**To:** Design
**From:** Engineering manager
**Subject:** Kick-off, sealed three-finger centric gripper

Our catalogue customers are robot integrators and small machine shops that load lathes. They want a pneumatic gripper that picks up round blanks, centres them and survives coolant and swarf. Plan for 500 a year. Works cost should stay under €700, with at most €12,000 of dedicated tooling.

**Work**
- Round steel parts, 85 to 95 mm in diameter, gripped from outside.
- Payload 4.5 kg, held by friction. Allow a coefficient of 0.1 on oily steel and a factor of two.
- Total grip 900 N at 6 bar. Supply never exceeds 6.5 bar; the gripper must still open at 4.5 bar.
- If the air fails, a 0.8 kg part stays held with the same factor. For heavier parts the customer may add equipment to the air line.
- At least 65 mm between palm and fingertips.

**Size and surroundings**
- At most 170 mm from mounting face to fingertips, and within a 170 mm circle when open.
- At most 1.9 kg with fingers, because the robots are small.
- IP67.
- Fingers and gripping faces can be changed without opening a seal.

**Interfaces, all fixed**
- The customer's adapter plate has an 80 mm face, with three M6 bolts at 120° and two opposite 5 mm dowels, all on a 70 mm circle. One bolt marks the front; the dowels lie 90° from it.
- The plate supplies air through two holes, 11 mm either side of the front bolt's centreline and 32 mm forward of the axis. Some customers will use M5 hose fittings on the side instead.
- Our accessory ejector needs three 9.5 mm guide bores in the palm, at 22 mm radius, in line with the mounting bolts.
- The robot needs two 24 V signals: fully open, and fully closed with no part.

Please come back with a layout, the loads behind it and an honest list of what remains to be tested.

**Design reasoning**

**1. What the lathe job asks of each jaw**

4.5 kg × 9.81 × 2 / 0.1 = 883 N, so the payload and the 900 N grip are one requirement: 300 N a finger. The range of 85 to 95 mm needs 5 mm a jaw, plus room to approach. I choose 8 mm, which gives 82.6 to 98.6 mm across the gripping faces.

The 65 mm under the palm makes the fingers long. The grip acts 82.5 mm below the jaw's axis and tips each jaw with 300 × 0.0825 = 25 N m. Friction from that tipping, more than the grip itself, sizes the drive. For strength I use 620 N on one finger, my estimate for 6.5 bar and fresh grease, still to be tested.

**2. One piston and a wedge, to stay inside the circle**

A radial cylinder behind each jaw would need its own synchronising gear. For the 709 N a jaw worked out below, each needs a 39 mm bore, and three of those meet 11 mm from the axis. A 10 mm thick piston and 8 mm of stroke then start the jaw at 29 mm, against 14 mm with a wedge. The open radius would grow from 75 to 90 mm, past the allowed 85. So one piston on the centre axis drives a three-armed wedge. Its three equal slopes centre the part.

The bore is 58 mm. The mounting bolts' holes start 31.7 mm from the axis, which leaves 2.7 mm of wall. At 6 bar the piston closes with 0.6 × π/4 × (58² − 16²) = 1,465 N.

The wedge moves 12 mm for 8 mm of jaw, a slope of 33.7°. With friction of 0.1 everywhere and the jaws open:

- Air and springs push 2,095 N, or 698 N a jaw.
- The slope turns this into 698 / tan(33.7° + 5.7°) = 850 N, less 70 N of guide friction from the wedge's axial push: 780 N.
- The middle rib is engaged over 18 mm. Tipping presses its ends with 24,750 / 12.1 = 2,045 N each, so friction takes 409 N. The jaw needs 709 N.

That is about 990 N of total grip before seal friction, and the same sum gives 1,070 N closed. A 45° slope would shorten the stroke, but leaves only 501 N a jaw, so it loses.

**3. Holding on when the air fails**

Air alone drops the part; springs alone grip too weakly. I use both: a double-acting piston with seven closing springs, which give 400 N closed and 630 N open. By the same sum, 400 N leaves about 230 N of grip; 0.8 kg needs 157 N. A 4.5 kg part would fall, so for anything over 0.8 kg the closing line needs a pilot-operated check valve close to the gripper, with a hand vent for the air it traps. The brief leaves this valve to the customer, so it isn't in the model below; the manual must call for it, and for a trial with the air cut before such parts are run.

The springs stand in pockets 24.5 mm deep in the piston. Below a plain piston they would need 24.5 + 12.5 = 37 mm together with its land, against 26.5 mm now: 10.5 mm more height, and the metal round it. Seven pockets of 14.8 mm fit on the 18.3 mm radius with 1.1 mm between them; eight would overlap.

**4. Guides for a tipping load**

Each inner jaw has three ribs a side, 2.5 mm high. At 620 N the tipping presses each end with 4.2 kN. Over six flanks, 2.3 mm deep and 9 mm long, that is 34 MPa on average. One rib a side would see about 100 MPa on anodised aluminium.

The jaws are 16MnCr5, case hardened and ground. The guides are blind, so no form broach can pass through; they are drilled and milled near their form, then sized with a one-edged punch. Each jaw is ground to its guide. The price is that inner jaws do not interchange.

**5. Keeping coolant out of a sliding jaw**

A bellows would suffer from swarf, and a ribbed jaw fits no catalogue seal. So each jaw has two pieces: the ribbed inner jaw, and a round stainless jaw, 28 mm across, that slides through a bought wiper in a screwed-on cover. At 22 mm the finger's four M5 threads, which reach 12 mm from the axis, would break out of its side.

One M6 screw at 17 N m clamps the two with 17 / (0.2 × 0.006) = 14 kN, 7 kN on each of two pads. The worst finger load takes 620 × 82.5 / 19.5 + 310 = 2.9 kN off one pad, so the joint stays shut. Finger threads are blind, and an O-ring under the round jaw's tenon seals the screw's hole.

Covers, cap and palm plate bear on metal beside their seals, so screw torque does not set the squeeze. The palm gasket follows the wedge chamber; a round ring outside it would cross the bolt channels.

**6. Aluminium where mass counts**

Housing, cap, covers, piston and fingers are 7075-T6. A bare finger weighs about 70 g. In steel it would weigh 196 g, and three would lift 1.57 kg to 1.95 kg, over the limit. At 620 N the finger's shank, 14.8 × 11 mm, bends at 620 × 58 / 289 = 124 MPa, about a quarter of yield; fatigue at the blend is still to be worked out.

Wedge and jaws stay steel because they slide under load. Grip inserts are hardened 420 stainless and unscrew from the fingers.

**7. Air and signals**

Two 2.5 mm drillings run from the adapter plate through the cap to the M5 side ports. One opens through a notch above the piston. The other closes through a cross drilling under it, whose mouth has a set screw. M3 threads under the face ports take blanking screws when hoses are used.

Two magnets in the piston work two switches in slots outside the cylinder. Each switch has a three-core lead, 2.4 mm thick, tied at the wrist. A third M5 port vents the jaw chamber.

**Making 500 a year**

- *Housing, cap, piston:* turned from bar, then milled and anodised. Castings would spend the tooling budget and still need all the bores.
- *Covers, fingers:* milled from flat bar.
- *Wedge, jaws, inserts:* turned or milled, hardened; guide, sealing, stem and hook faces are ground, while the jaws' slots for the hooks stay as hardened.
- *Palm plate:* laser-cut 304, drilled, countersunk, ends rebated.
- *Gaskets:* cut from 1 mm sheet, NBR-bound cork for the cap and NBR for the palm. The model below enters both as NBR, which for the cap stands for the bound cork.
- *Springs:* coiled from 1.6 mm wire, ends ground.
- *Bought:* piston and stem rings, wipers, O-rings, stem bush, screws, sealing washers, dowels, plugs, magnets, switches.

**Assembly and service**

1. Fit stem ring, bush and dowels to the housing.
2. Insert the wedge from the palm, 21 mm short. Slide each jaw in until it meets its hook, then push the wedge home; it draws the jaws in.
3. Put the locating pin into the stem. Lay the piston on its crown with ring, magnets and springs. Lower the housing onto it and draw it home with the M6 screw on its sealing washer; the screw engages before the springs load.
4. Fit gasket and cap, then palm gasket and plate.
5. Fit the round jaws, then the covers with wipers and O-rings.
6. Fit plugs, fingers with inserts, switches and port rings. Test for leaks and stroke.

A wiper is changed by removing one finger and one cover. The mounting bolts are reached from the palm side.

**Check against the brief**

- *Part diameter:* met, 82.6 to 98.6 mm against 85 to 95.
- *Palm to fingertips:* met, 75 mm against at least 65.
- *Height:* met, 154 mm of 170. *Open circle:* met, 151 mm of 170.
- *Mass:* 1.57 kg estimated and perhaps 1.70 kg as made; to be weighed against 1.9.
- *Grip 900 N, payload 4.5 kg:* about 990 N at friction 0.1, a thin margin: the seals may take at most 190 N of the piston's push, so their friction must be worked out; to be tested.
- *0.8 kg without air:* about 230 N before seal friction, against 157 N; to be tested.
- *Opening at 4.5 bar:* 1,189 N of air against 630 N of spring; friction to be tested.
- *6.5 bar:* to be proof tested.
- *IP67:* to be tested, and only with a hose on the vent port. The wipers also need a trial in coolant and swarf.
- *Plate, side ports, ejector bores:* met: three clearance holes for M6 and two 5 mm dowel holes on 70 mm, air 11 mm aside and 32 mm forward, M5 side ports, 9.5 mm bores at 22 mm radius.
- *Finger change:* met, four screws into blind threads; each insert has its own screw, outside the seals.
- *Signals:* to be tested; neither switch reports a part in the grip. An 85 mm part stops the piston 1.8 mm short of closed: the closed switch must be off there, or move up its slot.
- *Cost and tooling:* not costed; the pieces and the guides' punch must be quoted against €700 and €12,000 before release.

Weak spots: the cylinder floor is 4 mm thick, 2 mm under the spring seats and 1.1 mm in slivers over the guides' chip rooms; its stress and fatigue at 6.5 bar must be worked out before the proof test. The wedge's hooks have 0.11 mm of play a side, so the centring is to be measured. Entering three jaws on one wedge is fiddly and needs a trial build.

design.py (build123d, millimetres) builds the pieces and their assembly, and ends with product, the parts list, where each made piece names the folder of its shop programs. Its other words: bodies: what moves as one, the first standing still; joins: how the copies of a body hold; joints: a tree, each at 0 in the pose drawn; stops: copies that meet at the end of a range; loops: pins that close a linkage; springs: their two ends; order: each copy with the way it comes from, and how far; show: about six seconds of the product at work; stands: false if it is held, hung or bolted down; mounted: what a wall, door or bench holds; along: threaded on before the wire is fixed; part_of: the larger machine; carries: the load of its use; yearly: how many are made in a year; spec: the ratings, loads, sizes and flows of such a product; aside: pushed off its place meanwhile; drives: what moves each axis; tools: tool points with their payload; harnesses: wires and cables with their ends, holds and runs, cut to length; tolerances: datums, sizes and fits that matter, by piece. Part 1 of 2:

FILE: design.py
"""Sealed pneumatic three-finger centric gripper, size 80, with closing springs."""
from math import atan, cos, degrees, pi, radians, sin, tan

from build123d import *


# ---- Layout. Heights (_H) count from the palm face, radii (_R) from the centre axis, with the jaws closed.
PALM_Z = 75
JAW_H = 19
FRONT = 270
JAW_ANGLES = (90, 210, 330)
WEB_ANGLES = (FRONT, 30, 150)
JAW_STROKE = 8
PISTON_STROKE = 12
WEDGE_ANGLE = degrees(atan(JAW_STROKE / PISTON_STROKE))
GASKET_T, GASKET_GAP = 1, 0.8  # sheet within 0.05, and the depth of its recess: cap and palm plate bear on metal beside it
GASKET_BITE = (GASKET_T - GASKET_GAP) / 2
LEAD_IN = 0.3
PITCH = {2: 0.4, 3: 0.5, 4: 0.7, 5: 0.8, 6: 1}  # ISO 261 coarse threads
CLEAR = {3: 3.4, 4: 4.5, 5: 5.5, 6: 6.6}  # ISO 273 medium holes
RUN_OUT = 2  # pitches of core hole under a blind thread
REAM_STOCK, REAM_ROOM = 0.2, 0.8  # the drilled hole under a reamed one is so much smaller and deeper
DOWEL_PLAY, DOWEL_POSITION = 0.03, 0.02  # ISO 2338 m6 pins sit in the housing; cap and covers are a slip fit on them
SUNK_HEAD_D, SUNK_RIM = 8, 0.3  # DIN 7991 M4

# ---- Housing, outside
BODY_D, HOUSING_H = 80, 56.6
COLLAR_D, COLLAR_FLAT_R = 91, 40.5
LEDGE_H, COLLAR_H = 26, 42.7
ARM_W, ARM_CHAMFER = 43, 2
WEB_R, WEB_BLEND = 32.5, 20
SEAT_R, SEAT_H = 40.6, 38.5
CHANNEL_D = 14
FOOT_BLEND = 0.76  # where the cover seats and the bolt channels end under the collar
BOLT_R = 35  # three M6 bolts, each centred in its channel, and two dowels on a 70 circle
RIM_W = 2.3
EJECTOR_D, EJECTOR_R = 9.5, 22  # guide bores for the optional ejector star
EJECTOR_H = 24
CROSS_D, CROSS_H = 3.2, 12

# ---- Air
PORT_X, PORT_H = 11, 49.5  # M5 ports: A (opens) on the right, B (closes) on the left
SPOT_D, SPOT_R = 11.3, 36.8
PORT_THREAD = 6.3  # takes ISO 16030 M5 fittings
AIR_D, AIR_Y = 2.5, -32
FEED_H = 37.2  # cross drilling from B to the underside of the piston
FEED_THREAD, FEED_SCREW_L, FEED_END_R = 5.7, 4, 23  # a set screw in thread sealant closes it
VENT_X, VENT_H = 12.5, 30.3  # M5 purge port of the jaw chamber
VENT_THREAD, VENT_END_R = 6, 14.5
PORT_CHAMFER = 0.6
PLUG_D, PLUG_HEAD, PLUG_KEY = 10, 2, 3
PLUG_L, PLUG_RING_D, PLUG_RING_ID, PLUG_RING_T = 5, 8, 5.1, 1
PORT_RING = (4, 1.5)  # O-rings of the hose-free ports
PORT_SEAT_D, PORT_SEAT_DEPTH = 7, 1.2
BLANK_THREAD = 5  # M3 under each seat: set screws M3x4 blank these ports when the side ports are piped
NOTCH_L, NOTCH_W, NOTCH_DEPTH = 8, 4, 8  # leads A past the land of the closed piston

# ---- Cylinder
BORE_D, FLOOR_H = 58, 35
BORE_LEAD = (0.4, 1)  # radial and axial, for the seals
STEM_D, STEM_PLAY, STEM_ROOM_D = 16, 0.05, 16.2  # the stem runs in its bush, and clears the lands beside its seal
STEM_RING = (15.6, 1.78)
STEM_GROOVE_D, STEM_GROOVE_W, STEM_GROOVE_H = 18.9, 2.3, 34.3
BOSS_D, BOSS_H = 21, 47  # holds the bush, and stops the piston when the jaws are open
BUSH_D, BUSH_L = 18, 10  # ISO 3547 wrapped bush in an H7 seat
BUSH_H = BOSS_H - LEAD_IN - BUSH_L
CHAMBER_H = 31
CHAMBER_PLAY, CHAMBER_END_R = 0.5, 32.5  # beside the wedge's arms
HEAD_PLAY = 0.04  # three noses of the chamber guide the wedge by the ground flats of its hub, level with the hooks

# ---- Rear cap
CAP_T = 22.4
MOUNT_H = HOUSING_H + CAP_T
BAY_W = 34  # the gasket's recess runs out over the ports
CAP_BORE_D = BORE_D + 0.6  # clears the piston, however the cap sits on its dowels
CAP_RECESS_D, CAP_GASKET_ID, CAP_GASKET_OD = 68, 59.6, 65.6  # the squeezed ring fills 79% of its recess, and clears the piston's land
GASKET_AIR_D, GASKET_AIR_SHIFT = 5, 0.5  # set toward the bay's corners, these holes take the spreading rubber and leave the air ways open
CAP_GASKET_PLAY, TAB_W, TAB_ANGLES = 0.2, 3, (55, 125, 223, 317)  # tabs centre the ring
CAP_FLAT_R, SCALLOP_D, SCALLOP_R = 37.7, 16, 41
CAP_SCREW_R, CAP_SCREW_L, CAP_THREAD = 34, 30, 9.2
CAP_SCREW_ANGLES = [FRONT + side * a for a in (38, 77, 104, 160) for side in (-1, 1)]
CAP_SCREW_SINK = 0.5
RELIEF_D, RELIEF_DEPTH = 50, 0.5  # only the rim of the mounting face bears
DOWEL_D, DOWEL_L, DOWEL_DEPTH, DOWEL_ANGLES = 5, 12, 6.2, (0, 180)
SLOT_D, SLOT_W, SLOT_R, SLOT_ANGLES = 4.1, 3.3, 37.3, (45, 135)  # C-slots for 4 mm switches, open toward the palm

# ---- Palm plate
PLATE_T, PLATE_PLAY, PLATE_CHAMFER = 2.66, 0.4, 0.2
SILL_R, SILL_H, SILL_PLAY, SILL_CORNER = 38.6, 1.2, 0.2, 5  # a sill over each rebated end of the plate carries the cover's O-ring
PALM_GASKET_W, PALM_GASKET_PLAY = 3, 0.4  # a band round the wedge chamber
PALM_GASKET_H = PLATE_T + GASKET_GAP
PALM_INNER_R, PALM_OUTER_R, PALM_OUTER_SPAN = 12.6, 33.7, 27.6
PALM_SCREW_L, PALM_THREAD = 10, 8.5

# ---- Multi-tooth guide and inner jaw
# The guides are drilled and milled near their form, then sized by a one-edged punch broach in place of a form cutter
CORE_W, CORE_T = 15, 23
RIBS, RIB_PITCH, RIB_ROOT, RIB_HIGH, FLANK_ANGLE = 3, 7.5, 4.2, 2.5, 15
GUIDE_PLAY, CORE_PLAY = 0.03, 0.2  # a side: on flanks and crests, which are ground to suit each guide, and beside the core
NOSE_R, NOSE_LEAD, GUIDE_END_R, JOINT_R = 10, 1, 9.4, 41
CHIP_ROOM_W, CHIP_ROOM_HIGH, CHIP_ROOM_CORNER, CHIP_ROOM_L = 20.6, 25.8, 5.5, 2  # the punch runs out here, and its chips drop into the chamber
TENON_W, TENON_L, TENON_T, TENON_CORNER, TENON_PLAY = 10, 18, 2, 2.7, 0.12  # its long flanks clock the round jaw; the mortise stays as hardened
MORTISE_DEPTH = TENON_T + 0.2
PAD_GAP, PAD_T = 16, 0.2  # the round jaw bears on two pads, far apart, so that the finger's moment doesn't open the joint
JAW_SCREW_L, JAW_THREAD, JAW_HEAD_DEPTH = 18, 9.2, 6.3  # its head bears on steel; 14 kN keep the pads shut up to 1300 N on the finger
JAW_RING, JAW_RING_D, JAW_RING_DEPTH = (6, 1.5), 9.6, 3.2  # an O-ring under the tenon seals the screw hole

# ---- Wedge
HOOK_R = 23.5  # where the outer slope crosses the jaw axis
HOOK_W, HOOK_T, NECK_W, LIP_T = 10, 4, 5.5, 3.5
HOOK_PLAY, HOOK_SIDE_PLAY, LIP_PLAY = 0.11, 0.25, 0.5  # the T-slot is milled to size and stays as hardened, where a wire would erode it
ENTRY_HIGH, ENTRY_END_R, ENTRY_CORNER, ENTRY_FLARE = 2.5, 15.3, 2.5, 0.8  # a flared notch under the lips leads the hook's tip into the T-slot
WEDGE_D, WEDGE_T, WEDGE_H, HOOK_LEAD = 56, 14.5, 16, 0.5
HUB_R, HUB_BLEND = 8.7, 4.1
STEM_SEAT, STEM_THREAD = 4, 26  # the piston screw takes hold before the springs do, and lets go after them
PIN_D, PIN_L, PIN_PROUD, PIN_R, PIN_HOLE_D = 2, 6, 2, 5.5, 2.1  # its chamfered end enters after the stem; it keeps the pockets over their seats

# ---- Piston and springs
BOSS_ROOM_D, BOSS_ROOM_DEPTH = 24, 9.5
PISTON_H = BOSS_H - BOSS_ROOM_DEPTH + PISTON_STROKE
STEM_TOP = PISTON_H + BOSS_ROOM_DEPTH + STEM_SEAT - WEDGE_H
PISTON_D, PISTON_T, PISTON_LAND = BORE_D - 0.4, 26.5, 12.5  # the stem carries it: only its seal touches the bore
CROWN_D, STOP_ID, STOP_T = 54, 50, 0.5  # the crown's rim stops on the cap; air crosses it by the magnets' holes
CAP_DEPTH = PISTON_H + PISTON_T - HOUSING_H
PISTON_RING = (52.07, 2.62)
PISTON_GROOVE_D, PISTON_GROOVE_W, PISTON_GROOVE_AT = 53.6, 3.3, 3.5
HEAD_BORE_D, PISTON_HEAD_DEPTH = 10.5, 8.3  # M6 head, on a bonded washer in the piston
WASHER_ID, WASHER_OD, WASHER_T = 6.7, 10, 1
PISTON_SCREW_L = 30
MAGNET_D, MAGNET_L, MAGNET_R, GLUE_GAP = 4, 5, 25.6, 0.1
SPRING_COUNT, SPRING_R, SPRING_H, POCKET_D, POCKET_DEPTH = 7, 18.3, 33, 14.8, 24.5  # each stands between a seat in the floor and a pocket in the piston
SPRING_D, SPRING_WIRE, SPRING_COILS, SPRING_FREE = 14.1, 1.6, 12.5, 62  # the set gives 400 N closed and 630 N open, at 525 and 825 MPa
SPRING_L = PISTON_H + POCKET_DEPTH - SPRING_H

# ---- Seal cover, wiper and round jaw
COVER_W, COVER_HIGH, COVER_T = 45, 2 * JAW_H, 13.4
COVER_CORNER, COVER_CHAMFER, COVER_BACK_CHAMFER = 2.2, 1.2, 0.3
COVER_SCREW_SPAN, COVER_BORE_D, COVER_BORE_DEPTH = (36, 27), 6, 3.9
COVER_SCREW_L, COVER_THREAD = 14, 5.3
COVER_PIN_D, COVER_PIN_L, COVER_PIN_DEPTH, COVER_PIN_AT = 3, 8, 4.2, (18.5, 7.5)
COVER_RING, COVER_GROOVE_W, COVER_GROOVE_DEPTH = (31, 1.5), 2, 1.15  # the cover bears on metal, and an O-ring in its back seals it
ROUND_D, ROUND_ROOM_D = 28, 28.6
ROUND_LEAD = (0.4, 0.7)  # radial and axial, for the wiper
WIPER_D, WIPER_T, WIPER_LIP = 34, 4, 4.7
WIPER_GRIP, WIPER_PRESS, WIPER_HEEL, WIPER_NECK, WIPER_LAND = 0.3, 0.1, 0.4, 1, 0.5
KEEPER_D, KEEPER_T = 31.5, 1.3  # the rim that keeps the wiper in, with both lips on the jaw's ground surface over the whole stroke

# ---- Finger and grip inserts
FINGER_R, FINGER_T, FINGER_CHAMFER = 54.5, 11, 1
ROUND_L = FINGER_R - JOINT_R
FINGER_DROP = PALM_Z + JAW_H
ROOT_W, ROOT_UP, ROOT_DOWN, ROOT_CORNER, ROOT_TOP_CORNER = 36, 16.5, 18.5, 3, 2
SHANK_W, SHANK_BLEND = 14.8, 6
TIP_L, TIP_T, TIP_CORNER = 23, 10, 6
CHAMFER_END, CHAMFER_END_R = 21.5, 3  # the inner chamfers run out in a cone at the tip block
ROOT_SCREW_R, ROOT_BORE_D, ROOT_BORE_DEPTH, BORE_CHAMFER = 9.5, 9.5, 5.4, 0.4
ROOT_SCREW_L, ROOT_THREAD = 12, 7.7
ROOT_PIN_D, ROOT_PIN_L, ROOT_PIN_PLAY = 4, 12, 0.03  # ISO 2338 m6: pressed into the jaw, a slip fit in the finger
ROOT_PIN_IN_JAW, ROOT_PIN_IN_FINGER, ROOT_PIN_ANGLES = 8, 4.4, (45, 225)
INSERT_D, INSERT_PITCH, INSERT_PROUD = 8, 12, 3.2
INSERT_SEAT, INSERT_PLAY, INSERT_THREAD, INSERT_SCREW_L = 7.5, 0.06, 6.1, 10
STUD_PITCH, STUD_DEPTH, STUD_CUTS, INSERT_CHAMFER = 2.2, 0.95, 4, 0.7
TIP_BORE_D = 8
TIP_BORE_DEPTH = 8.5
TIP_Y = TIP_L / 2 - FINGER_DROP
GRIP_R = FINGER_R - TIP_T - INSERT_PROUD

# ---- Magnetic switches
SWITCH_D, SWITCH_L, SWITCH_RIB_W, SWITCH_RIB = 4, 22, 3, 2.6
SENSE_AT = 6  # from the switch's tip to its most sensitive point, which is set level with the magnet
SWITCH_HEIGHTS = [PISTON_H + PISTON_LAND - MAGNET_L / 2 - SENSE_AT - travel for travel in (PISTON_STROKE, 0)]  # open, closed
SWITCH_R = SLOT_R + 0.08  # pressed against the slot's lips by its screw
SWITCH_SCREW_D, SWITCH_SCREW_L, SWITCH_SCREW_AT, SWITCH_SCREW_R = 2, 4, 9, 39.4
OUTLET_AT, OUTLET_D, OUTLET_L, LEAD_D = 19, 2.8, 4, 2.4
LEAD_END_R, LEAD_END_H, LEAD_LENGTHS = 54, 85, (32, 20)  # to the first tie, which is on the wrist

UP = (Align.CENTER, Align.CENTER, Align.MIN)
DOWN = (Align.CENTER, Align.CENTER, Align.MAX)
OUT = (Align.MIN, Align.CENTER)


# ---- Patterns
def polar(r, angle, across=0):
    a = radians(angle)
    return (r * cos(a) - across * sin(a), r * sin(a) + across * cos(a))


BOLTS = [polar(BOLT_R, a) for a in WEB_ANGLES]
EJECTORS = [polar(EJECTOR_R, a) for a in WEB_ANGLES]
DOWELS = [polar(BOLT_R, a) for a in DOWEL_ANGLES]
CAP_SCREWS = [polar(CAP_SCREW_R, a) for a in sorted(CAP_SCREW_ANGLES)]
AIR_WAYS = [(PORT_X, AIR_Y), (-PORT_X, AIR_Y)]
GASKET_AIR_HOLES = [(side * (PORT_X + GASKET_AIR_SHIFT), AIR_Y - GASKET_AIR_SHIFT) for side in (1, -1)]
SIDE_PORTS = [(PORT_X, PORT_H), (-PORT_X, PORT_H)]
SLOTS = [polar(SLOT_R, a) for a in SLOT_ANGLES]
MAGNETS = [polar(MAGNET_R, a) for a in SLOT_ANGLES]
SPRING_TURNS = [360 * k / SPRING_COUNT for k in range(SPRING_COUNT)]
SPRINGS = [polar(SPRING_R, FRONT + a) for a in SPRING_TURNS]
PALM_SCREWS = [polar(PALM_INNER_R, a) for a in WEB_ANGLES] + [polar(PALM_OUTER_R, a, side * PALM_OUTER_SPAN / 2) for a in JAW_ANGLES for side in (-1, 1)]
COVER_SCREWS = [(i * COVER_SCREW_SPAN[0] / 2, j * COVER_SCREW_SPAN[1] / 2) for i, j in ((1, 1), (-1, 1), (-1, -1), (1, -1))]
COVER_PINS = [(side * COVER_PIN_AT[0], COVER_PIN_AT[1]) for side in (-1, 1)]
ROOT_SCREWS = [polar(ROOT_SCREW_R, a) for a in (0, 90, 180, 270)]
ROOT_PINS = [polar(ROOT_SCREW_R, a) for a in ROOT_PIN_ANGLES]
INSERTS = [(0, TIP_Y + side * INSERT_PITCH / 2) for side in (1, -1)]
RIB_LEVELS = [(k - (RIBS - 1) / 2) * RIB_PITCH for k in range(RIBS)]


def around(angles, r=0):
    """Places at radius r, each with its x pointing outward."""
    return [Rot(0, 0, a) * Pos(r, 0) for a in angles]


def facing(angle, r, height=0):
    """The upright plane at radius r that looks outward, with its y up."""
    return Plane((*polar(r, angle), height), x_dir=(*polar(0, angle, 1), 0), z_dir=(*polar(1, angle), 0))


def hook_plane(angle, r, height):
    """Square to a wedge hook: x across it, y out of its outer slope, z down along it."""
    slope = radians(WEDGE_ANGLE)
    return Plane((*polar(r, angle), height), x_dir=(*polar(0, angle, 1), 0), z_dir=(*polar(-sin(slope), angle), -cos(slope)))


# ---- Hole features, cut downward from the current places
def hole(d, depth, mouth=0):
    Cylinder(d / 2, depth, align=DOWN, mode=Mode.SUBTRACT)
    if mouth:
        Cone(d / 2, d / 2 + mouth, mouth, align=DOWN, mode=Mode.SUBTRACT)


def core_depth(size, thread):
    return thread + RUN_OUT * PITCH[size]


def tapped(size, thread, mouth=0):
    hole(size - PITCH[size], core_depth(size, thread))
    hole(size, thread, mouth)


def reamed(d, depth, over=0):
    hole(d - REAM_STOCK, depth + REAM_ROOM)
    hole(d + over, depth, LEAD_IN)


# ---- Outlines
def three_arms(half, web, reach, blend):
    """Three arms, and the flat webs that blend into them."""
    root = (web - half * sin(radians(60))) / cos(radians(60))
    with BuildSketch() as outline:
        Polygon(*[polar(r, a, t) for a in JAW_ANGLES for r, t in ((root, -half), (reach, -half), (reach, half), (root, half))], align=None)
        fillet(outline.vertices().sort_by_distance((0, 0, 0))[:6], blend)
    return outline.sketch


def arms_outline(inset=0, reach=COLLAR_D / 2 + ARM_CHAMFER):
    return three_arms(ARM_W / 2 - inset, WEB_R - inset, reach, WEB_BLEND + inset)


def sill_outline(inset=0):
    """The floor of the palm plate's recess, which ends at the three sills."""
    with BuildSketch() as outline:
        add(arms_outline(RIM_W + inset, SILL_R - inset))
        fillet(outline.vertices().sort_by_distance((0, 0, 0))[-6:], SILL_CORNER - inset)
    return outline.sketch


def star_outline(play, reach):
    """The wedge seen along the axis."""
    return three_arms(HOOK_W / 2 + play, HUB_R + play, reach, HUB_BLEND)


def chamber_outline():
    """Close on the wedge's hub, and clear of its arms."""
    with BuildSketch() as outline:
        add(star_outline(HEAD_PLAY, WEDGE_D / 2))
        with Locations(around(JAW_ANGLES, CHAMBER_END_R / 2)):
            SlotOverall(CHAMBER_END_R, HOOK_W + 2 * CHAMBER_PLAY)
    return outline.sketch


def band_outline(width):
    """So far outside the chamber."""
    half, end = HOOK_W / 2 + CHAMBER_PLAY + width, CHAMBER_END_R - HOOK_W / 2 - CHAMBER_PLAY
    with BuildSketch() as outline:
        add(three_arms(half, HUB_R + CHAMBER_PLAY + width, end, HUB_BLEND))
        with Locations(around(JAW_ANGLES, end)):
            Circle(half)
    return outline.sketch


def guide_points(play=0, core_play=0, high=CORE_T):
    """The multi-tooth section: a core with three trapezoidal ribs a side."""
    lean, side = tan(radians(FLANK_ANGLE)), CORE_W / 2 + core_play
    crest = CORE_W / 2 + RIB_HIGH + play
    half = lambda x: RIB_ROOT / 2 + play - (x - CORE_W / 2) * lean
    ribs = [(x, y + way * half(x)) for y in RIB_LEVELS for x, way in ((side, -1), (crest, -1), (crest, 1), (side, 1))]
    right = [(side, -high / 2), *ribs, (side, high / 2)]
    return right + [(-x, -y) for x, y in right]


GUIDE_HIGH = 2 * (CHAMBER_H - JAW_H)
GUIDEWAY = guide_points(GUIDE_PLAY, CORE_PLAY, GUIDE_HIGH)


def jaw_outline(stock=0):
    """The inner jaw from above, with a lead-in at its nose."""
    with BuildSketch() as outline:
        Rectangle(JOINT_R - NOSE_R, CORE_W + 2 * (RIB_HIGH + stock), align=(Align.MAX, Align.CENTER))
        chamfer(outline.vertices().group_by(Axis.X)[0], NOSE_LEAD + stock)
    return outline.sketch


def entry_outline():
    """The notch in the inner jaw's underside."""
    half = HOOK_W / 2 + HOOK_SIDE_PLAY
    right = [(NOSE_R - ENTRY_FLARE, half + 2 * ENTRY_FLARE), (NOSE_R + ENTRY_FLARE, half), (ENTRY_END_R, half)]
    with BuildSketch() as outline:
        with Locations((-JOINT_R, 0)):
            Polygon(*[(x, -y) for x, y in right], *reversed(right), align=None)
        fillet(outline.vertices().group_by(Axis.X)[-1], ENTRY_CORNER)
    return outline.sketch


def tenon_outline(play=0):
    with BuildSketch() as outline:
        RectangleRounded(TENON_W - play, TENON_L - play, TENON_CORNER)
    return outline.sketch


def slots_outline():
    with BuildSketch() as outline:
        with Locations(around(SLOT_ANGLES, SLOT_R)):
            Circle(SLOT_D / 2)
            Rectangle(COLLAR_D / 2 - SLOT_R, SLOT_W, align=OUT)
    return outline.sketch


def cap_outline():
    with BuildSketch() as outline:
        Circle(BODY_D / 2)
        with Locations(around(JAW_ANGLES, CAP_FLAT_R)):
            Rectangle(BODY_D, BODY_D, align=OUT, mode=Mode.SUBTRACT)
        with Locations(around(JAW_ANGLES, SCALLOP_R)):
            Circle(SCALLOP_D / 2, mode=Mode.SUBTRACT)
    return outline.sketch


def recess_outline(d=CAP_RECESS_D, bay=BAY_W):
    """The cap gasket's room: a ring round the bore, and a bay round the air ways."""
    with BuildSketch() as outline:
        Circle(d / 2)
        Rectangle(bay, BODY_D, align=(Align.CENTER, Align.MAX))
    return outline.sketch


def notch_outline():
    with BuildSketch() as outline:
        with Locations((PORT_X, AIR_Y + NOTCH_L / 2)):
            SlotCenterToCenter(NOTCH_L, NOTCH_W, rotation=90)
    return outline.sketch


def palm_outline():
    with BuildSketch() as outline:
        add(arms_outline(RIM_W + PLATE_PLAY, SEAT_R - PLATE_PLAY))
        with Locations(BOLTS):
            Circle(CHANNEL_D / 2, mode=Mode.SUBTRACT)
    return outline.sketch


def cover_outline():
    with BuildSketch() as outline:
        Rectangle(COVER_W, COVER_HIGH)
        chamfer(outline.vertices(), COVER_CORNER)
    return outline.sketch


def finger_outline():
    right = [(SHANK_W / 2, -FINGER_DROP), (SHANK_W / 2, -ROOT_DOWN), (ROOT_W / 2, -ROOT_DOWN), (ROOT_W / 2, ROOT_UP)]
    with BuildSketch() as outline:
        Polygon(*right, *[(-x, y) for x, y in reversed(right)], align=None)
        for (x, y), radius in zip(right, (TIP_CORNER, SHANK_BLEND, ROOT_CORNER, ROOT_TOP_CORNER)):
            fillet([outline.vertices().sort_by_distance((side * x, y, 0))[0] for side in (-1, 1)], radius)
    return outline.sketch


def tip_outline():
    with BuildSketch() as outline:
        with Locations((0, TIP_Y)):
            RectangleRounded(SHANK_W, TIP_L, TIP_CORNER)
    return outline.sketch


def half_section(points):
    """A turned piece's half section, from (radius, height) points."""
    with BuildSketch(Plane.XZ) as section:
        Polygon(*points, align=None)
    return section.sketch


def blended(outline, height):
    """A cut from the palm whose far end is rounded."""
    with BuildPart() as cut:
        extrude(outline, height)
        fillet(cut.edges().group_by(Axis.Z)[-1], FOOT_BLEND)
    return cut.part


# ---- Made pieces
def make_housing():
    seat, channel = blended(Rectangle(COVER_T, COVER_W, align=OUT), SEAT_H), blended(Circle(CHANNEL_D / 2), LEDGE_H)
    with BuildPart() as housing:
        # Arms, collar and band
        extrude(arms_outline(), LEDGE_H)
        chamfer(housing.edges().group_by(Axis.Z)[0], ARM_CHAMFER)
        with BuildSketch(Plane.XY.offset(LEDGE_H)):
            RegularPolygon(COLLAR_FLAT_R, 3, major_radius=False, rotation=JAW_ANGLES[0])
        extrude(amount=COLLAR_H - LEDGE_H)
        Cylinder(COLLAR_D / 2, COLLAR_H, align=UP, mode=Mode.INTERSECT)
        with Locations((0, 0, COLLAR_H)):
            Cylinder(BODY_D / 2, HOUSING_H - COLLAR_H, align=UP)
        # Cover seats, bolt channels and the palm plate's recess
        with Locations(around(JAW_ANGLES, SEAT_R)):
            add(seat, mode=Mode.SUBTRACT)
        with Locations(BOLTS):
            add(channel, mode=Mode.SUBTRACT)
        extrude(arms_outline(RIM_W), SILL_H, mode=Mode.SUBTRACT)
        extrude(sill_outline(), PLATE_T, mode=Mode.SUBTRACT)
        # Gasket recess, wedge chamber and jaw guides
        extrude(band_outline(PALM_GASKET_W + PALM_GASKET_PLAY), PALM_GASKET_H, mode=Mode.SUBTRACT)
        extrude(chamber_outline(), CHAMBER_H, mode=Mode.SUBTRACT)
        chamfer(housing.faces().filter_by(Axis.Z).sort_by(lambda f: abs(f.center().Z - PALM_GASKET_H))[0].inner_wires()[0].edges(), LEAD_IN)
        for a in JAW_ANGLES:
            with BuildSketch(facing(a, GUIDE_END_R, JAW_H)):
                Polygon(*GUIDEWAY, align=None)
            extrude(amount=SEAT_R - GUIDE_END_R, mode=Mode.SUBTRACT)
            with BuildSketch(facing(a, GUIDE_END_R, JAW_H)):
                RectangleRounded(CHIP_ROOM_W, CHIP_ROOM_HIGH, CHIP_ROOM_CORNER)
            extrude(amount=CHIP_ROOM_L, mode=Mode.SUBTRACT)
        # Cylinder round the boss, stem bore with its seal groove and the bush's seat, and spring seats
        boss, bore = BOSS_D / 2, BORE_D / 2
        revolve(half_section([(0, BOSS_H), (boss, BOSS_H), (boss, FLOOR_H), (bore, FLOOR_H), (bore, HOUSING_H - BORE_LEAD[1]), (bore + BORE_LEAD[0], HOUSING_H), (0, HOUSING_H)]),
                Axis.Z, mode=Mode.SUBTRACT)
        with Locations(Pos(0, 0, CHAMBER_H) * Rot(180, 0, 0)):
            hole(STEM_ROOM_D, BUSH_H - CHAMBER_H)
        with Locations((0, 0, STEM_GROOVE_H)):
            Cylinder(STEM_GROOVE_D / 2, STEM_GROOVE_W, mode=Mode.SUBTRACT)
        with Locations((0, 0, BOSS_H)):
            hole(BUSH_D, BOSS_H - BUSH_H, LEAD_IN)
        with Locations([(x, y, FLOOR_H) for x, y in SPRINGS]):
            hole(POCKET_D, FLOOR_H - SPRING_H)
        # Palm side holes
        with Locations([Pos(x, y, LEDGE_H) * Rot(180, 0, 0) for x, y in BOLTS]):
            hole(CLEAR[6], HOUSING_H - LEDGE_H, LEAD_IN)
        with Locations([Pos(x, y, PLATE_T) * Rot(180, 0, 0) for x, y in PALM_SCREWS]):
            tapped(4, PALM_THREAD)
        with Locations(EJECTORS):
            Cylinder(EJECTOR_D / 2, EJECTOR_H, align=UP, mode=Mode.SUBTRACT)
        with Locations([facing(a, BOLT_R, CROSS_H) for a in WEB_ANGLES]):
            hole(CROSS_D, BOLT_R - EJECTOR_R)
        # Cover screws and pins
        with Locations([facing(a, SEAT_R, JAW_H) for a in JAW_ANGLES]):
            with Locations(COVER_SCREWS):
                tapped(3, COVER_THREAD)
            with Locations(COVER_PINS):
                reamed(COVER_PIN_D, COVER_PIN_DEPTH)
        # Rear face: cap screws, dowels, air drillings and switch slots
        with Locations((0, 0, HOUSING_H)):
            with Locations(CAP_SCREWS):
                tapped(4, CAP_THREAD)
            with Locations(DOWELS):
                reamed(DOWEL_D, DOWEL_DEPTH)
            for place, level in zip(AIR_WAYS, (PORT_H, FEED_H)):
                with Locations(place):
                    hole(AIR_D, HOUSING_H - level)
        extrude(Pos(0, 0, LEDGE_H) * slots_outline(), HOUSING_H - LEDGE_H, mode=Mode.SUBTRACT)
        # Side ports, cross drilling and purge port
        with Locations(facing(FRONT, SPOT_R)):
            with Locations(SIDE_PORTS):
                Cylinder(SPOT_D / 2, BODY_D / 2 - SPOT_R, align=UP, mode=Mode.SUBTRACT)
                tapped(5, PORT_THREAD)
        with Locations(facing(FRONT, COLLAR_FLAT_R)):
            with Locations((-PORT_X, FEED_H)):
                tapped(4, FEED_THREAD, PORT_CHAMFER)
                hole(AIR_D, COLLAR_FLAT_R - FEED_END_R)
            with Locations((VENT_X, VENT_H)):
                tapped(5, VENT_THREAD, PORT_CHAMFER)
                hole(AIR_D, COLLAR_FLAT_R - VENT_END_R)
    return housing.part


def make_rear_cap():
    with BuildPart() as cap:
        extrude(cap_outline(), CAP_T)
        extrude(recess_outline(), GASKET_GAP, mode=Mode.SUBTRACT)
        # Room for the piston, and the notch from port A
        Cylinder(CAP_BORE_D / 2, CAP_DEPTH, align=UP, mode=Mode.SUBTRACT)
        extrude(notch_outline(), NOTCH_DEPTH, mode=Mode.SUBTRACT)
        # Mounting face
        with Locations((0, 0, CAP_T)):
            hole(RELIEF_D, RELIEF_DEPTH)
            with Locations(BOLTS):
                hole(CLEAR[6], CAP_T, LEAD_IN)
            with Locations(DOWELS):
                reamed(DOWEL_D, DOWEL_DEPTH)
            with Locations(CAP_SCREWS):
                hole(CLEAR[4], CAP_T, (SUNK_HEAD_D - CLEAR[4]) / 2 + CAP_SCREW_SINK)
            with Locations(AIR_WAYS):
                hole(AIR_D, CAP_T)
                tapped(3, PORT_SEAT_DEPTH + BLANK_THREAD)
                hole(PORT_SEAT_D, PORT_SEAT_DEPTH)
        with Locations([Pos(x, y) * Rot(180, 0, 0) for x, y in DOWELS]):
            reamed(DOWEL_D, DOWEL_DEPTH, DOWEL_PLAY)
        extrude(slots_outline(), CAP_T, mode=Mode.SUBTRACT)
    return cap.part


def make_seal_cover():
    with BuildPart() as cover:
        extrude(cover_outline(), COVER_T)
        chamfer(cover.edges().group_by(Axis.Z)[-1], COVER_CHAMFER)
        chamfer(cover.edges().group_by(Axis.Z)[0], COVER_BACK_CHAMFER)
        with Locations((0, 0, COVER_T)):
            hole(KEEPER_D, KEEPER_T, LEAD_IN)
            with Locations(COVER_SCREWS):
                hole(CLEAR[3], COVER_T)
                hole(COVER_BORE_D, COVER_BORE_DEPTH)
        # O-ring groove, wiper groove, jaw bore and pin holes
        with BuildSketch():
            Circle(COVER_RING[0] / 2 + COVER_GROOVE_W)
            Circle(COVER_RING[0] / 2, mode=Mode.SUBTRACT)
        extrude(amount=COVER_GROOVE_DEPTH, mode=Mode.SUBTRACT)
        with Locations((0, 0, COVER_T - KEEPER_T)):
            hole(WIPER_D, WIPER_T)
        with Locations(Rot(180, 0, 0)):
            hole(ROUND_ROOM_D, COVER_T, LEAD_IN)
        with Locations([Pos(x, y) * Rot(180, 0, 0) for x, y in COVER_PINS]):
            reamed(COVER_PIN_D, COVER_PIN_DEPTH, DOWEL_PLAY)
    return cover.part


def make_palm_plate():
    with BuildPart() as plate:
        extrude(palm_outline(), PLATE_T)
        # Rebates for the sills
        with BuildSketch(Plane.XY.offset(SILL_H - SILL_PLAY)):
            with Locations(around(JAW_ANGLES, SILL_R - SILL_CORNER)):
                Rectangle(2 * SILL_CORNER, ARM_W, align=OUT)
            add(sill_outline(PLATE_PLAY), mode=Mode.SUBTRACT)
        extrude(amount=PLATE_T, mode=Mode.SUBTRACT)
        with Locations([Pos(x, y) * Rot(180, 0, 0) for x, y in EJECTORS]):
            hole(EJECTOR_D, PLATE_T, PLATE_CHAMFER)
        with Locations([Pos(x, y) * Rot(180, 0, 0) for x, y in PALM_SCREWS]):
            hole(CLEAR[4], PLATE_T, (SUNK_HEAD_D - CLEAR[4]) / 2 + SUNK_RIM)
    return plate.part


def make_finger():
    with BuildPart() as finger:
        extrude(finger_outline(), FINGER_T)
        chamfer(finger.edges().group_by(Axis.Z)[0] + finger.edges().group_by(Axis.Z)[-1], FINGER_CHAMFER)
        # Tip block, and the run-out of the inner chamfers
        with Locations((0, TIP_CORNER - FINGER_DROP)):
            Box(SHANK_W, CHAMFER_END - TIP_CORNER, FINGER_CHAMFER, align=(Align.CENTER, Align.MIN, Align.MIN))
        with Locations([(side * (SHANK_W / 2 - FINGER_CHAMFER + CHAMFER_END_R), CHAMFER_END - FINGER_DROP) for side in (-1, 1)]):
            Cone(CHAMFER_END_R, 0, CHAMFER_END_R, align=UP, mode=Mode.SUBTRACT)
        extrude(Pos(0, 0, -TIP_T) * tip_outline(), TIP_T + FINGER_CHAMFER)
        chamfer(finger.edges().group_by(Axis.Z)[0], FINGER_CHAMFER)
        with Locations((0, 0, FINGER_T)):
            with Locations(ROOT_SCREWS):
                hole(CLEAR[5], FINGER_T)
                hole(ROOT_BORE_D, ROOT_BORE_DEPTH, BORE_CHAMFER)
            with Locations(INSERTS):
                hole(CLEAR[4], FINGER_T + TIP_T)
                hole(TIP_BORE_D, TIP_BORE_DEPTH, BORE_CHAMFER)
        # Seats of the dowels and inserts
        with Locations([Pos(x, y) * Rot(180, 0, 0) for x, y in ROOT_PINS]):
            hole(ROOT_PIN_D - REAM_STOCK, ROOT_PIN_IN_FINGER + REAM_ROOM)
            hole(ROOT_PIN_D + ROOT_PIN_PLAY, ROOT_PIN_IN_FINGER, LEAD_IN)
        with Locations([Pos(x, y, -TIP_T) * Rot(180, 0, 0) for x, y in INSERTS]):
            hole(INSERT_D, INSERT_SEAT, LEAD_IN)
    return finger.part


def make_grip_insert():
    radius, length = (INSERT_D - INSERT_PLAY) / 2, INSERT_SEAT + INSERT_PROUD
    with BuildPart() as insert:
        Cylinder(radius, length, align=UP)
        chamfer(insert.edges().sort_by(Axis.Z)[-1], INSERT_CHAMFER)
        chamfer(insert.edges().sort_by(Axis.Z)[0], LEAD_IN)
        # Crossed vee grooves leave the studs
        for plane in (Plane.XZ, Plane.YZ):
            with BuildSketch(plane):
                with GridLocations(STUD_PITCH, 0, STUD_CUTS, 1):
                    Polygon((0, length - STUD_DEPTH), (STUD_DEPTH, length), (-STUD_DEPTH, length), align=None)
            extrude(amount=INSERT_D, both=True, mode=Mode.SUBTRACT)
        with Locations(Rot(180, 0, 0)):
            tapped(4, INSERT_THREAD)
    return insert.part


def make_inner_jaw():
    """Its origin is the middle of the outer end; x points outward."""
    hook = hook_plane(0, HOOK_R - JOINT_R, 0)
    with BuildPart() as jaw:
        with BuildSketch(Plane.YZ):
            Polygon(*guide_points(), align=None)
        extrude(amount=NOSE_R - JOINT_R)
        extrude(jaw_outline(), CORE_T, both=True, mode=Mode.INTERSECT)
        # Sloping face, oblique T-slot and its entry
        with BuildSketch(hook):
            with Locations((0, -HOOK_T - LIP_T)):
                Rectangle(2 * CORE_W, CORE_T, align=(Align.CENTER, Align.MAX))
                Rectangle(NECK_W + 2 * HOOK_SIDE_PLAY, LIP_T, align=(Align.CENTER, Align.MIN))
            with Locations((0, -HOOK_T / 2)):
                Rectangle(HOOK_W + 2 * HOOK_SIDE_PLAY, HOOK_T + 2 * HOOK_PLAY)
        extrude(amount=CORE_T, both=True, mode=Mode.SUBTRACT)
        extrude(Pos(0, 0, -CORE_T / 2) * entry_outline(), ENTRY_HIGH, mode=Mode.SUBTRACT)
        # Mortise, pads, O-ring seat and thread for the round jaw
        with BuildSketch(Plane.YZ):
            add(tenon_outline())
        extrude(amount=-MORTISE_DEPTH, mode=Mode.SUBTRACT)
        chamfer(jaw.faces().sort_by(Axis.X)[-1].inner_wires()[0].edges(), LEAD_IN)
        Box(2 * PAD_T, 2 * CORE_W, PAD_GAP, mode=Mode.SUBTRACT)
        with Locations(Plane.YZ):
            hole(JAW_RING_D, JAW_RING_DEPTH)
        with Locations(Plane.YZ.offset(-JAW_RING_DEPTH)):
            tapped(6, JAW_THREAD)
    return jaw.part


def make_round_jaw():
    radius = ROUND_D / 2
    with BuildPart() as jaw:
        revolve(half_section([(0, 0), (radius - LEAD_IN, 0), (radius, LEAD_IN), (radius, ROUND_L - ROUND_LEAD[1]), (radius - ROUND_LEAD[0], ROUND_L), (0, ROUND_L)]), Axis.Z)
        with BuildSketch():
            add(tenon_outline(TENON_PLAY))
        extrude(amount=-TENON_T)
        chamfer(jaw.edges().group_by(Axis.Z)[0], LEAD_IN)
        with Locations((0, 0, ROUND_L)):
            hole(CLEAR[6], ROUND_L + TENON_T)
            hole(HEAD_BORE_D, JAW_HEAD_DEPTH)
            with Locations(ROOT_SCREWS):
                tapped(5, ROOT_THREAD)
            with Locations(ROOT_PINS):
                reamed(ROOT_PIN_D, ROOT_PIN_IN_JAW)
    return jaw.part


def make_wedge():
    stem, tip = (STEM_D - STEM_PLAY) / 2, WEDGE_D / 2
    with BuildPart() as wedge:
        extrude(star_outline(0, WEDGE_D), WEDGE_T)
        revolve(half_section([(0, 0), (tip, 0), (tip, WEDGE_T - HOOK_LEAD), (tip - HOOK_LEAD, WEDGE_T), (0, WEDGE_T)]), Axis.Z, mode=Mode.INTERSECT)
        # On each arm an outer slope and two grooves leave a T-head
        for a in JAW_ANGLES:
            with BuildSketch(hook_plane(a, HOOK_R, JAW_H - WEDGE_H)):
                Rectangle(2 * HOOK_W, HOOK_W, align=(Align.CENTER, Align.MIN))
                with Locations([(side * (NECK_W + HOOK_W) / 2, -HOOK_T) for side in (-1, 1)]):
                    Rectangle(HOOK_W, LIP_T + LIP_PLAY, align=(Align.CENTER, Align.MAX))
            extrude(amount=2 * WEDGE_T, both=True, mode=Mode.SUBTRACT)
        revolve(half_section([(0, WEDGE_T), (stem, WEDGE_T), (stem, STEM_TOP - BORE_LEAD[1]), (stem - BORE_LEAD[0], STEM_TOP), (0, STEM_TOP)]), Axis.Z)
        with Locations((0, 0, STEM_TOP)):
            tapped(6, STEM_THREAD)
            with Locations((0, PIN_R)):
                reamed(PIN_D, PIN_L - PIN_PROUD)
    return wedge.part


def make_piston():
    land, crown = PISTON_D / 2, CROWN_D / 2
    with BuildPart() as piston:
        revolve(half_section([(0, 0), (land - LEAD_IN, 0), (land, LEAD_IN), (land, PISTON_LAND - LEAD_IN), (land - LEAD_IN, PISTON_LAND), (crown, PISTON_LAND),
                              (crown, PISTON_T - LEAD_IN), (crown - LEAD_IN, PISTON_T), (0, PISTON_T)]), Axis.Z)
        # Seal groove and spring pockets
        with BuildSketch(Plane.XY.offset(PISTON_GROOVE_AT)):
            Circle(BORE_D / 2)
            Circle(PISTON_GROOVE_D / 2, mode=Mode.SUBTRACT)
        extrude(amount=PISTON_GROOVE_W / 2, both=True, mode=Mode.SUBTRACT)
        with Locations([Pos(x, y) * Rot(180, 0, 0) for x, y in SPRINGS]):
            hole(POCKET_D, POCKET_DEPTH, LEAD_IN)
        # Room for the boss, stem seat, pin, stop rim, screw and magnets
        Cylinder(BOSS_ROOM_D / 2, BOSS_ROOM_DEPTH, align=UP, mode=Mode.SUBTRACT)
        with Locations(Pos(0, 0, BOSS_ROOM_DEPTH) * Rot(180, 0, 0)):
            hole(STEM_D, STEM_SEAT, LEAD_IN)
        with Locations(Pos(0, PIN_R, BOSS_ROOM_DEPTH + STEM_SEAT) * Rot(180, 0, 0)):
            hole(PIN_HOLE_D, PIN_PROUD + LEAD_IN)
        with Locations((0, 0, PISTON_T)):
            hole(STOP_ID, STOP_T)
            hole(CLEAR[6], PISTON_T)
            hole(HEAD_BORE_D, PISTON_HEAD_DEPTH)
            with Locations(MAGNETS):
                hole(MAGNET_D + GLUE_GAP, PISTON_T - PISTON_LAND + MAGNET_L)
    return piston.part


def make_spring():
    return tube(SPRING_D, SPRING_D - 2 * SPRING_WIRE, SPRING_L)


def make_cap_gasket():
    with BuildPart() as gasket:
        with BuildSketch():
            add(recess_outline(CAP_GASKET_OD, BAY_W - 2 * CAP_GASKET_PLAY))
            with Locations(around(TAB_ANGLES)):
                Rectangle(CAP_RECESS_D / 2 - CAP_GASKET_PLAY, TAB_W, align=OUT)
            add(cap_outline(), mode=Mode.INTERSECT)
            Circle(CAP_GASKET_ID / 2, mode=Mode.SUBTRACT)
            for places, d in ((BOLTS[1:], CLEAR[6]), (CAP_SCREWS, CLEAR[4]), (DOWELS, CLEAR[5]), (GASKET_AIR_HOLES, GASKET_AIR_D)):
                with Locations(places):
                    Circle(d / 2, mode=Mode.SUBTRACT)
            # A window at the front bolt lets the bay spread
            with Locations(BOLTS[0]):
                SlotOverall(2 * CLEAR[6], CLEAR[6], mode=Mode.SUBTRACT)
        extrude(amount=GASKET_T)
    return gasket.part


def make_palm_gasket():
    with BuildPart() as gasket:
        with BuildSketch():
            add(band_outline(PALM_GASKET_W))
            add(chamber_outline(), mode=Mode.SUBTRACT)
            with Locations(PALM_SCREWS):
                Circle(4 / 2, mode=Mode.SUBTRACT)
        extrude(amount=GASKET_T)
    return gasket.part


# ---- Bought pieces
def tube(outer, inner, length):
    with BuildPart() as part:
        with BuildSketch():
            Circle(outer / 2)
            Circle(inner / 2, mode=Mode.SUBTRACT)
        extrude(amount=length)
    return part.part


def hexagon(key, height):
    with BuildSketch(Plane.XY.offset(height)) as outline:
        RegularPolygon(key / 2, 6, major_radius=False, rotation=30)
    return outline.sketch


def cap_screw(size, length):
    head, key = {3: (5.5, 2.5), 4: (7, 3), 5: (8.5, 4), 6: (10, 5)}[size]  # ISO 4762
    with BuildPart() as screw:
        Cylinder(head / 2, size, align=UP)
        Cylinder(size / 2, length, align=DOWN)
        chamfer([screw.edges().sort_by(Axis.Z)[k] for k in (0, -1)], size / 10)
        extrude(hexagon(key, size), -0.55 * size, mode=Mode.SUBTRACT)
    return screw.part


def sunk_screw(length, size=4, key=2.5):
    """DIN 7991; its origin is where the cone meets the rim."""
    head, shank, tip = SUNK_HEAD_D / 2, size / 2, SUNK_RIM - length
    with BuildPart() as screw:
        revolve(half_section([(0, tip), (shank, tip), (shank, shank - head), (head, 0), (head, SUNK_RIM), (0, SUNK_RIM)]), Axis.Z)
        chamfer(screw.edges().sort_by(Axis.Z)[0], size / 10)
        extrude(hexagon(key, SUNK_RIM), -0.45 * size, mode=Mode.SUBTRACT)
    return screw.part


def set_screw(size, length):
    key = {2: 0.9, 4: 2}[size]  # ISO 4026
    with BuildPart() as screw:
        Cylinder(size / 2, length, align=DOWN)
        chamfer(screw.edges().sort_by(Axis.Z)[0], 0.12 * size)
        extrude(hexagon(key, 0), -0.39 * size, mode=Mode.SUBTRACT)
    return screw.part


def make_port_plug():
    with BuildPart() as plug:
        Cylinder(PLUG_D / 2, PLUG_HEAD, align=UP)
        fillet(plug.edges().sort_by(Axis.Z)[-1], BORE_CHAMFER)
        Cylinder(5 / 2, PLUG_L, align=DOWN)
        chamfer(plug.edges().sort_by(Axis.Z)[0], BORE_CHAMFER)
        extrude(hexagon(PLUG_KEY, PLUG_HEAD), -PLUG_HEAD, mode=Mode.SUBTRACT)
        with Locations((0, 0, PLUG_HEAD)):
            hole(PLUG_KEY - LEAD_IN, PORT_CHAMFER, PORT_CHAMFER)
    return plug.part


def quad_ring(inner, outer, cord):
    """A four-lobed ring, centred between the two diameters that it seals."""
    lobe = 0.22 * cord
    with BuildPart() as ring:
        with BuildSketch(Plane.XZ):
            with Locations(((inner + outer) / 4, 0)):
                Rectangle(cord - lobe, cord - lobe)
                with GridLocations(cord - 2 * lobe, cord - 2 * lobe, 2, 2):
                    Circle(lobe)
        revolve(axis=Axis.Z)
    return ring.part


def o_ring(bore, cord):
    with BuildPart() as ring:
        Torus((bore + cord) / 2, cord / 2)
    return ring.part


def make_wiper():
    """A sealing lip inward and a wiping lip outward, both drawn into the jaw."""
    lip, heel, back = ROUND_D / 2 - WIPER_GRIP, ROUND_D / 2 + WIPER_HEEL, WIPER_D / 2 + WIPER_PRESS
    with BuildPart() as wiper:
        revolve(half_section([(heel, 0), (back, 0), (back, WIPER_T), (heel + WIPER_NECK, WIPER_T), (heel, WIPER_LIP), (lip, WIPER_LIP),
                              (heel, WIPER_T - WIPER_NECK), (lip, WIPER_NECK + WIPER_LAND), (lip, WIPER_NECK)]), Axis.Z)
    return wiper.part


def make_bush():
    with BuildPart() as bush:
        add(tube(BUSH_D, STEM_D, BUSH_L))
        chamfer(bush.edges().filter_by(GeomType.CIRCLE), LEAD_IN)
    return bush.part


def pin(d, length, edge=LEAD_IN):
    with BuildPart() as part:
        Cylinder(d / 2, length, align=UP)
        chamfer(part.edges().filter_by(GeomType.CIRCLE), edge)
    return part.part


def make_switch():
    """Along y, with its rib and cable outlet toward z."""
    with BuildPart() as switch:
        with BuildSketch(Plane.XZ):
            Circle(SWITCH_D / 2)
            Rectangle(SWITCH_RIB_W, SWITCH_RIB, align=(Align.CENTER, Align.MIN))
        extrude(amount=-SWITCH_L)
        with Locations((0, OUTLET_AT)):
            Cylinder(OUTLET_D / 2, OUTLET_L, align=UP)
        with Locations((0, SWITCH_SCREW_AT)):
            Hole(SWITCH_SCREW_D / 2)
    return switch.part


# ---- Places in the product
def level(height, x=0, y=0):
    return Pos(x, y, PALM_Z + height)


def outward(angle, r, height=JAW_H):
    return facing(angle, r, PALM_Z + height).location


def on_jaws(r, places=((0, 0),)):
    return [outward(a, r) * Pos(x, y) for a in JAW_ANGLES for x, y in places]


def point(angle, r, height):
    return [*polar(r, angle), PALM_Z + height]

if __name__ == "__main__":
    inner_jaw, round_jaw, finger, grip_insert = make_inner_jaw(), make_round_jaw(), make_finger(), make_grip_insert()
    seal_cover, wiper, spring, switch = make_seal_cover(), make_wiper(), make_spring(), make_switch()
    port_ring, cover_ring, jaw_ring = o_ring(*PORT_RING), o_ring(*COVER_RING), o_ring(*JAW_RING)
    port_plug, plug_ring, finger_dowel = make_port_plug(), tube(PLUG_RING_D, PLUG_RING_ID, PLUG_RING_T), pin(ROOT_PIN_D, ROOT_PIN_L)
    jaw_screw, finger_screw = cap_screw(6, JAW_SCREW_L), cap_screw(5, ROOT_SCREW_L)
    insert_screw, cover_screw = cap_screw(4, INSERT_SCREW_L), cap_screw(3, COVER_SCREW_L)
    rear_screw, palm_screw, switch_screw = sunk_screw(CAP_SCREW_L), sunk_screw(PALM_SCREW_L), set_screw(SWITCH_SCREW_D, SWITCH_SCREW_L)
    cap_dowel, cover_pin, magnet = pin(DOWEL_D, DOWEL_L), pin(COVER_PIN_D, COVER_PIN_L), pin(MAGNET_D, MAGNET_L, 0.2)
    assembly = Compound(children=[
        level(0) * make_housing(),  # Housing-1
        level(HOUSING_H) * make_rear_cap(),  # Rear cap-1
        level(HOUSING_H - GASKET_BITE) * make_cap_gasket(),  # Cap gasket-1
        *[level(HOUSING_H - DOWEL_DEPTH, *p) * cap_dowel for p in DOWELS],  # Cap dowel
        *[level(MOUNT_H - CAP_SCREW_SINK, *p) * rear_screw for p in CAP_SCREWS],  # Cap screw
        *[level(MOUNT_H - PORT_SEAT_DEPTH + PORT_RING[1] / 2, *p) * port_ring for p in AIR_WAYS],  # Port O-ring
        level(0) * make_palm_plate(),  # Palm plate-1
        level(PLATE_T - GASKET_BITE) * make_palm_gasket(),  # Palm gasket-1
        *[level(SUNK_RIM, *p) * Rot(180, 0, 0) * palm_screw for p in PALM_SCREWS],  # Palm screw
        *[outward(FRONT, SPOT_R, 0) * Pos(*p) * plug_ring for p in SIDE_PORTS],  # Plug washer
        *[outward(FRONT, SPOT_R + PLUG_RING_T, 0) * Pos(*p) * port_plug for p in SIDE_PORTS],  # Port plug
        outward(FRONT, COLLAR_FLAT_R - PORT_CHAMFER, FEED_H) * Pos(-PORT_X, 0) * set_screw(4, FEED_SCREW_L),  # Set screw-1
        level(STEM_GROOVE_H) * quad_ring(STEM_D - STEM_PLAY, STEM_GROOVE_D, STEM_RING[1]),  # Stem seal-1
        level(BUSH_H) * make_bush(),  # Stem bush-1
        *[level(SPRING_H, *p) * spring for p in SPRINGS],  # Spring
        level(WEDGE_H) * make_wedge(),  # Wedge-1
        level(PISTON_H) * make_piston(),  # Piston-1
        level(PISTON_H + PISTON_GROOVE_AT) * quad_ring(PISTON_GROOVE_D, BORE_D, PISTON_RING[1]),  # Piston seal-1
        level(WEDGE_H + STEM_TOP + PIN_PROUD - PIN_L, 0, PIN_R) * pin(PIN_D, PIN_L),  # Piston pin-1
        level(PISTON_H + PISTON_T - PISTON_HEAD_DEPTH) * tube(WASHER_OD, WASHER_ID, WASHER_T),  # Bonded washer-1
        level(PISTON_H + PISTON_T - PISTON_HEAD_DEPTH + WASHER_T) * cap_screw(6, PISTON_SCREW_L),  # Piston screw-1
        *[level(PISTON_H + PISTON_LAND - MAGNET_L, *p) * magnet for p in MAGNETS],  # Magnet
        *[level(JAW_H) * place * inner_jaw for place in around(JAW_ANGLES, JOINT_R)],  # Inner jaw
        *[place * round_jaw for place in on_jaws(JOINT_R)],  # Round jaw
        *[place * jaw_ring for place in on_jaws(JOINT_R - (TENON_T + JAW_RING_DEPTH) / 2)],  # Jaw O-ring
        *[place * jaw_screw for place in on_jaws(FINGER_R - JAW_HEAD_DEPTH)],  # Jaw screw
        *[place * cover_ring for place in on_jaws(SEAT_R + COVER_GROOVE_DEPTH / 2)],  # Cover O-ring
        *[place * seal_cover for place in on_jaws(SEAT_R)],  # Seal cover
        *[place * wiper for place in on_jaws(SEAT_R + COVER_T - KEEPER_T - WIPER_T)],  # Wiper seal
        *[place * cover_pin for place in on_jaws(SEAT_R - COVER_PIN_DEPTH, COVER_PINS)],  # Cover pin
        *[place * cover_screw for place in on_jaws(SEAT_R + COVER_T - COVER_BORE_DEPTH, COVER_SCREWS)],  # Cover screw
        *[place * finger_dowel for place in on_jaws(FINGER_R - ROOT_PIN_IN_JAW, ROOT_PINS)],  # Finger dowel
        *[place * finger for place in on_jaws(FINGER_R)],  # Finger
        *[place * finger_screw for place in on_jaws(FINGER_R + FINGER_T - ROOT_BORE_DEPTH, ROOT_SCREWS)],  # Finger screw
        *[place * Rot(0, 180, 0) * grip_insert for place in on_jaws(FINGER_R - TIP_T + INSERT_SEAT, INSERTS)],  # Grip insert
        *[place * insert_screw for place in on_jaws(FINGER_R + FINGER_T - TIP_BORE_DEPTH, INSERTS)],  # Insert screw
        *[outward(a, SWITCH_R, h) * switch for a, h in zip(SLOT_ANGLES, SWITCH_HEIGHTS)],  # Magnetic switch
        *[outward(a, SWITCH_SCREW_R, h + SWITCH_SCREW_AT) * switch_screw for a, h in zip(SLOT_ANGLES, SWITCH_HEIGHTS)],  # Switch screw
    ])


# ---- Product
def copies(name, count, jaw=1):
    """The copies of a piece that belong to one jaw."""
    return [f"{name}-{(jaw - 1) * count + k + 1}" for k in range(count)]


def thread(size, start, end, male=True):
    return [{"male": male, "d": size, "pitch": PITCH[size], "from": start, "to": end}]


def dowel_holes(d, points):
    return [{"at": list(p), "d": d, "size": "H7", "position": DOWEL_POSITION} for p in points]


def put(names, way, travel):
    return {"put": names, "from": way, "travel": travel}


def switch_lead(n, signal):
    a, h = SLOT_ANGLES[n - 1], SWITCH_HEIGHTS[n - 1] + OUTLET_AT
    return {"name": f"Switch lead {n}",
            "ends": {"switch": {"on": f"Magnetic switch-{n}", "by": "lead", "at": point(a, SWITCH_R + OUTLET_L, h), "out": [*polar(1, a), 0]},
                     "robot": {"by": "open", "at": point(a, LEAD_END_R, LEAD_END_H), "out": BELOW}},
            "runs": [["switch", LEAD_LENGTHS[n - 1], "robot"]],
            "cables": [{"kind": "3x0.14 PUR sensor cable", "d": LEAD_D, "from": "switch", "to": "robot",
                        "cores": [["+24V", "1", "1", "brown", 0.2], ["0V", "2", "2", "blue", 0.02], [signal, "3", "3", "black", 0.2]]}]}


JAWS = [(n, a, [*polar(1, a), 0]) for n, a in enumerate(JAW_ANGLES, 1)]
ABOVE, BELOW, AHEAD = [0, 0, 1], [0, 0, -1], [0, -1, 0]
AIR_BAR, MOST_BAR, GRIP_FORCE, PAYLOAD = 6, 6.5, 900, 4.5  # the grip is the sum of the three jaws, after friction
MOST_ON_FINGER = 620  # at the highest pressure, with the springs and fresh grease
HOOKING_DROP = WEDGE_H + WEDGE_T - (JAW_H - CORE_T / 2 + ENTRY_HIGH - LIP_PLAY)  # the hooks' tips then pass under the jaws' lips
OPENING_FORCE = round(AIR_BAR / 10 * pi / 4 * BORE_D**2)
CLOSING_FORCE = round(AIR_BAR / 10 * pi / 4 * (BORE_D**2 - STEM_D**2))
HARD_ANODISED, ZINC_FLAKE = "#9c937b anodised aluminium", "#77757a zinc steel"
SWITCH_NAME = "magnetic switch for 4 mm C-slot, PNP 10-30 V 200 mA, side lead"

product = {
    "name": "Sealed pneumatic three-finger centric gripper",
    "yearly": 500,
    "pieces": {
        "Housing": {"folder": "housing", "material": "aluminium 7075-T6", "finish": HARD_ANODISED},
        "Rear cap": {"folder": "rear_cap", "material": "aluminium 7075-T6", "finish": HARD_ANODISED},
        "Seal cover": {"folder": "seal_cover", "material": "aluminium 7075-T6", "finish": HARD_ANODISED},
        "Palm plate": {"folder": "palm_plate", "material": "stainless steel 304", "finish": "#85828a steel"},
        "Finger": {"folder": "finger", "material": "aluminium 7075-T6", "finish": "#323034 anodised aluminium"},
        "Grip insert": {"folder": "grip_insert", "material": "stainless steel 420", "finish": "stainless steel"},
        "Inner jaw": {"folder": "inner_jaw", "material": "case-hardening steel 16MnCr5", "finish": "steel"},
        "Round jaw": {"folder": "round_jaw", "material": "stainless steel 420", "finish": "stainless steel"},
        "Wedge": {"folder": "wedge", "material": "case-hardening steel 16MnCr5", "finish": "steel"},
        "Piston": {"folder": "piston", "material": "aluminium 7075-T6", "finish": HARD_ANODISED},
        "Spring": {"folder": "spring", "material": "spring steel", "finish": "steel"},
        "Cap gasket": {"folder": "cap_gasket", "material": "rubber NBR", "finish": "#5d5240 rubber"},  # NBR stands for NBR-bound cork
        "Palm gasket": {"folder": "palm_gasket", "material": "rubber NBR", "finish": "black rubber"},
        "Piston seal": {"bought": "quad ring 52.07 x 2.62 NBR 70", "material": "rubber NBR", "finish": "black rubber"},
        "Stem seal": {"bought": "quad ring 15.6 x 1.78 NBR 70", "material": "rubber NBR", "finish": "black rubber"},
        "Wiper seal": {"bought": "rod wiper lip seal 28 x 34 x 4/4.7 polyurethane", "material": "TPU", "finish": "black rubber"},
        "Port O-ring": {"bought": "ORING 4x1.5", "material": "rubber NBR"},
        "Cover O-ring": {"bought": "ORING 31x1.5", "material": "rubber NBR"},
        "Jaw O-ring": {"bought": "ORING 6x1.5", "material": "rubber NBR"},
        "Stem bush": {"bought": f"wrapped plain bush ISO 3547 {STEM_D} x {BUSH_D} x {BUSH_L}, PTFE on bronze", "material": "phosphor bronze", "finish": "bronze"},
        "Bonded washer": {"bought": "bonded sealing washer M6, 6.7 x 10 x 1, steel with NBR lip", "material": "steel", "finish": "zinc steel"},
        "Plug washer": {"bought": f"sealing washer M5, {PLUG_RING_D} x {PLUG_RING_T}, polyamide", "material": "PA6", "finish": "dark grey plastic"},
        "Port plug": {"bought": f"blanking screw M5x{PLUG_L} with hex socket, nickel-plated brass", "material": "brass", "finish": "nickel", "threads": thread(5, [0, 0, 0], [0, 0, -PLUG_L])},
        "Set screw": {"bought": f"ISO4026 M4x{FEED_SCREW_L} A2", "material": "stainless steel 304", "finish": "stainless steel"},
        "Cap screw": {"bought": f"DIN 7991 M4x{CAP_SCREW_L} countersunk socket screw A2", "material": "stainless steel 304", "finish": "stainless steel",
                      "threads": thread(4, [0, 0, -2], [0, 0, SUNK_RIM - CAP_SCREW_L])},
        "Palm screw": {"bought": f"DIN 7991 M4x{PALM_SCREW_L} countersunk socket screw A2", "material": "stainless steel 304", "finish": "stainless steel",
                       "threads": thread(4, [0, 0, -2], [0, 0, SUNK_RIM - PALM_SCREW_L])},
        "Piston screw": {"bought": f"ISO4762 M6x{PISTON_SCREW_L} class 12.9", "finish": "blackened steel"},
        "Jaw screw": {"bought": f"ISO4762 M6x{JAW_SCREW_L} class 12.9, zinc flake", "finish": ZINC_FLAKE},
        "Finger screw": {"bought": f"ISO4762 M5x{ROOT_SCREW_L} class 10.9, zinc flake", "finish": ZINC_FLAKE},
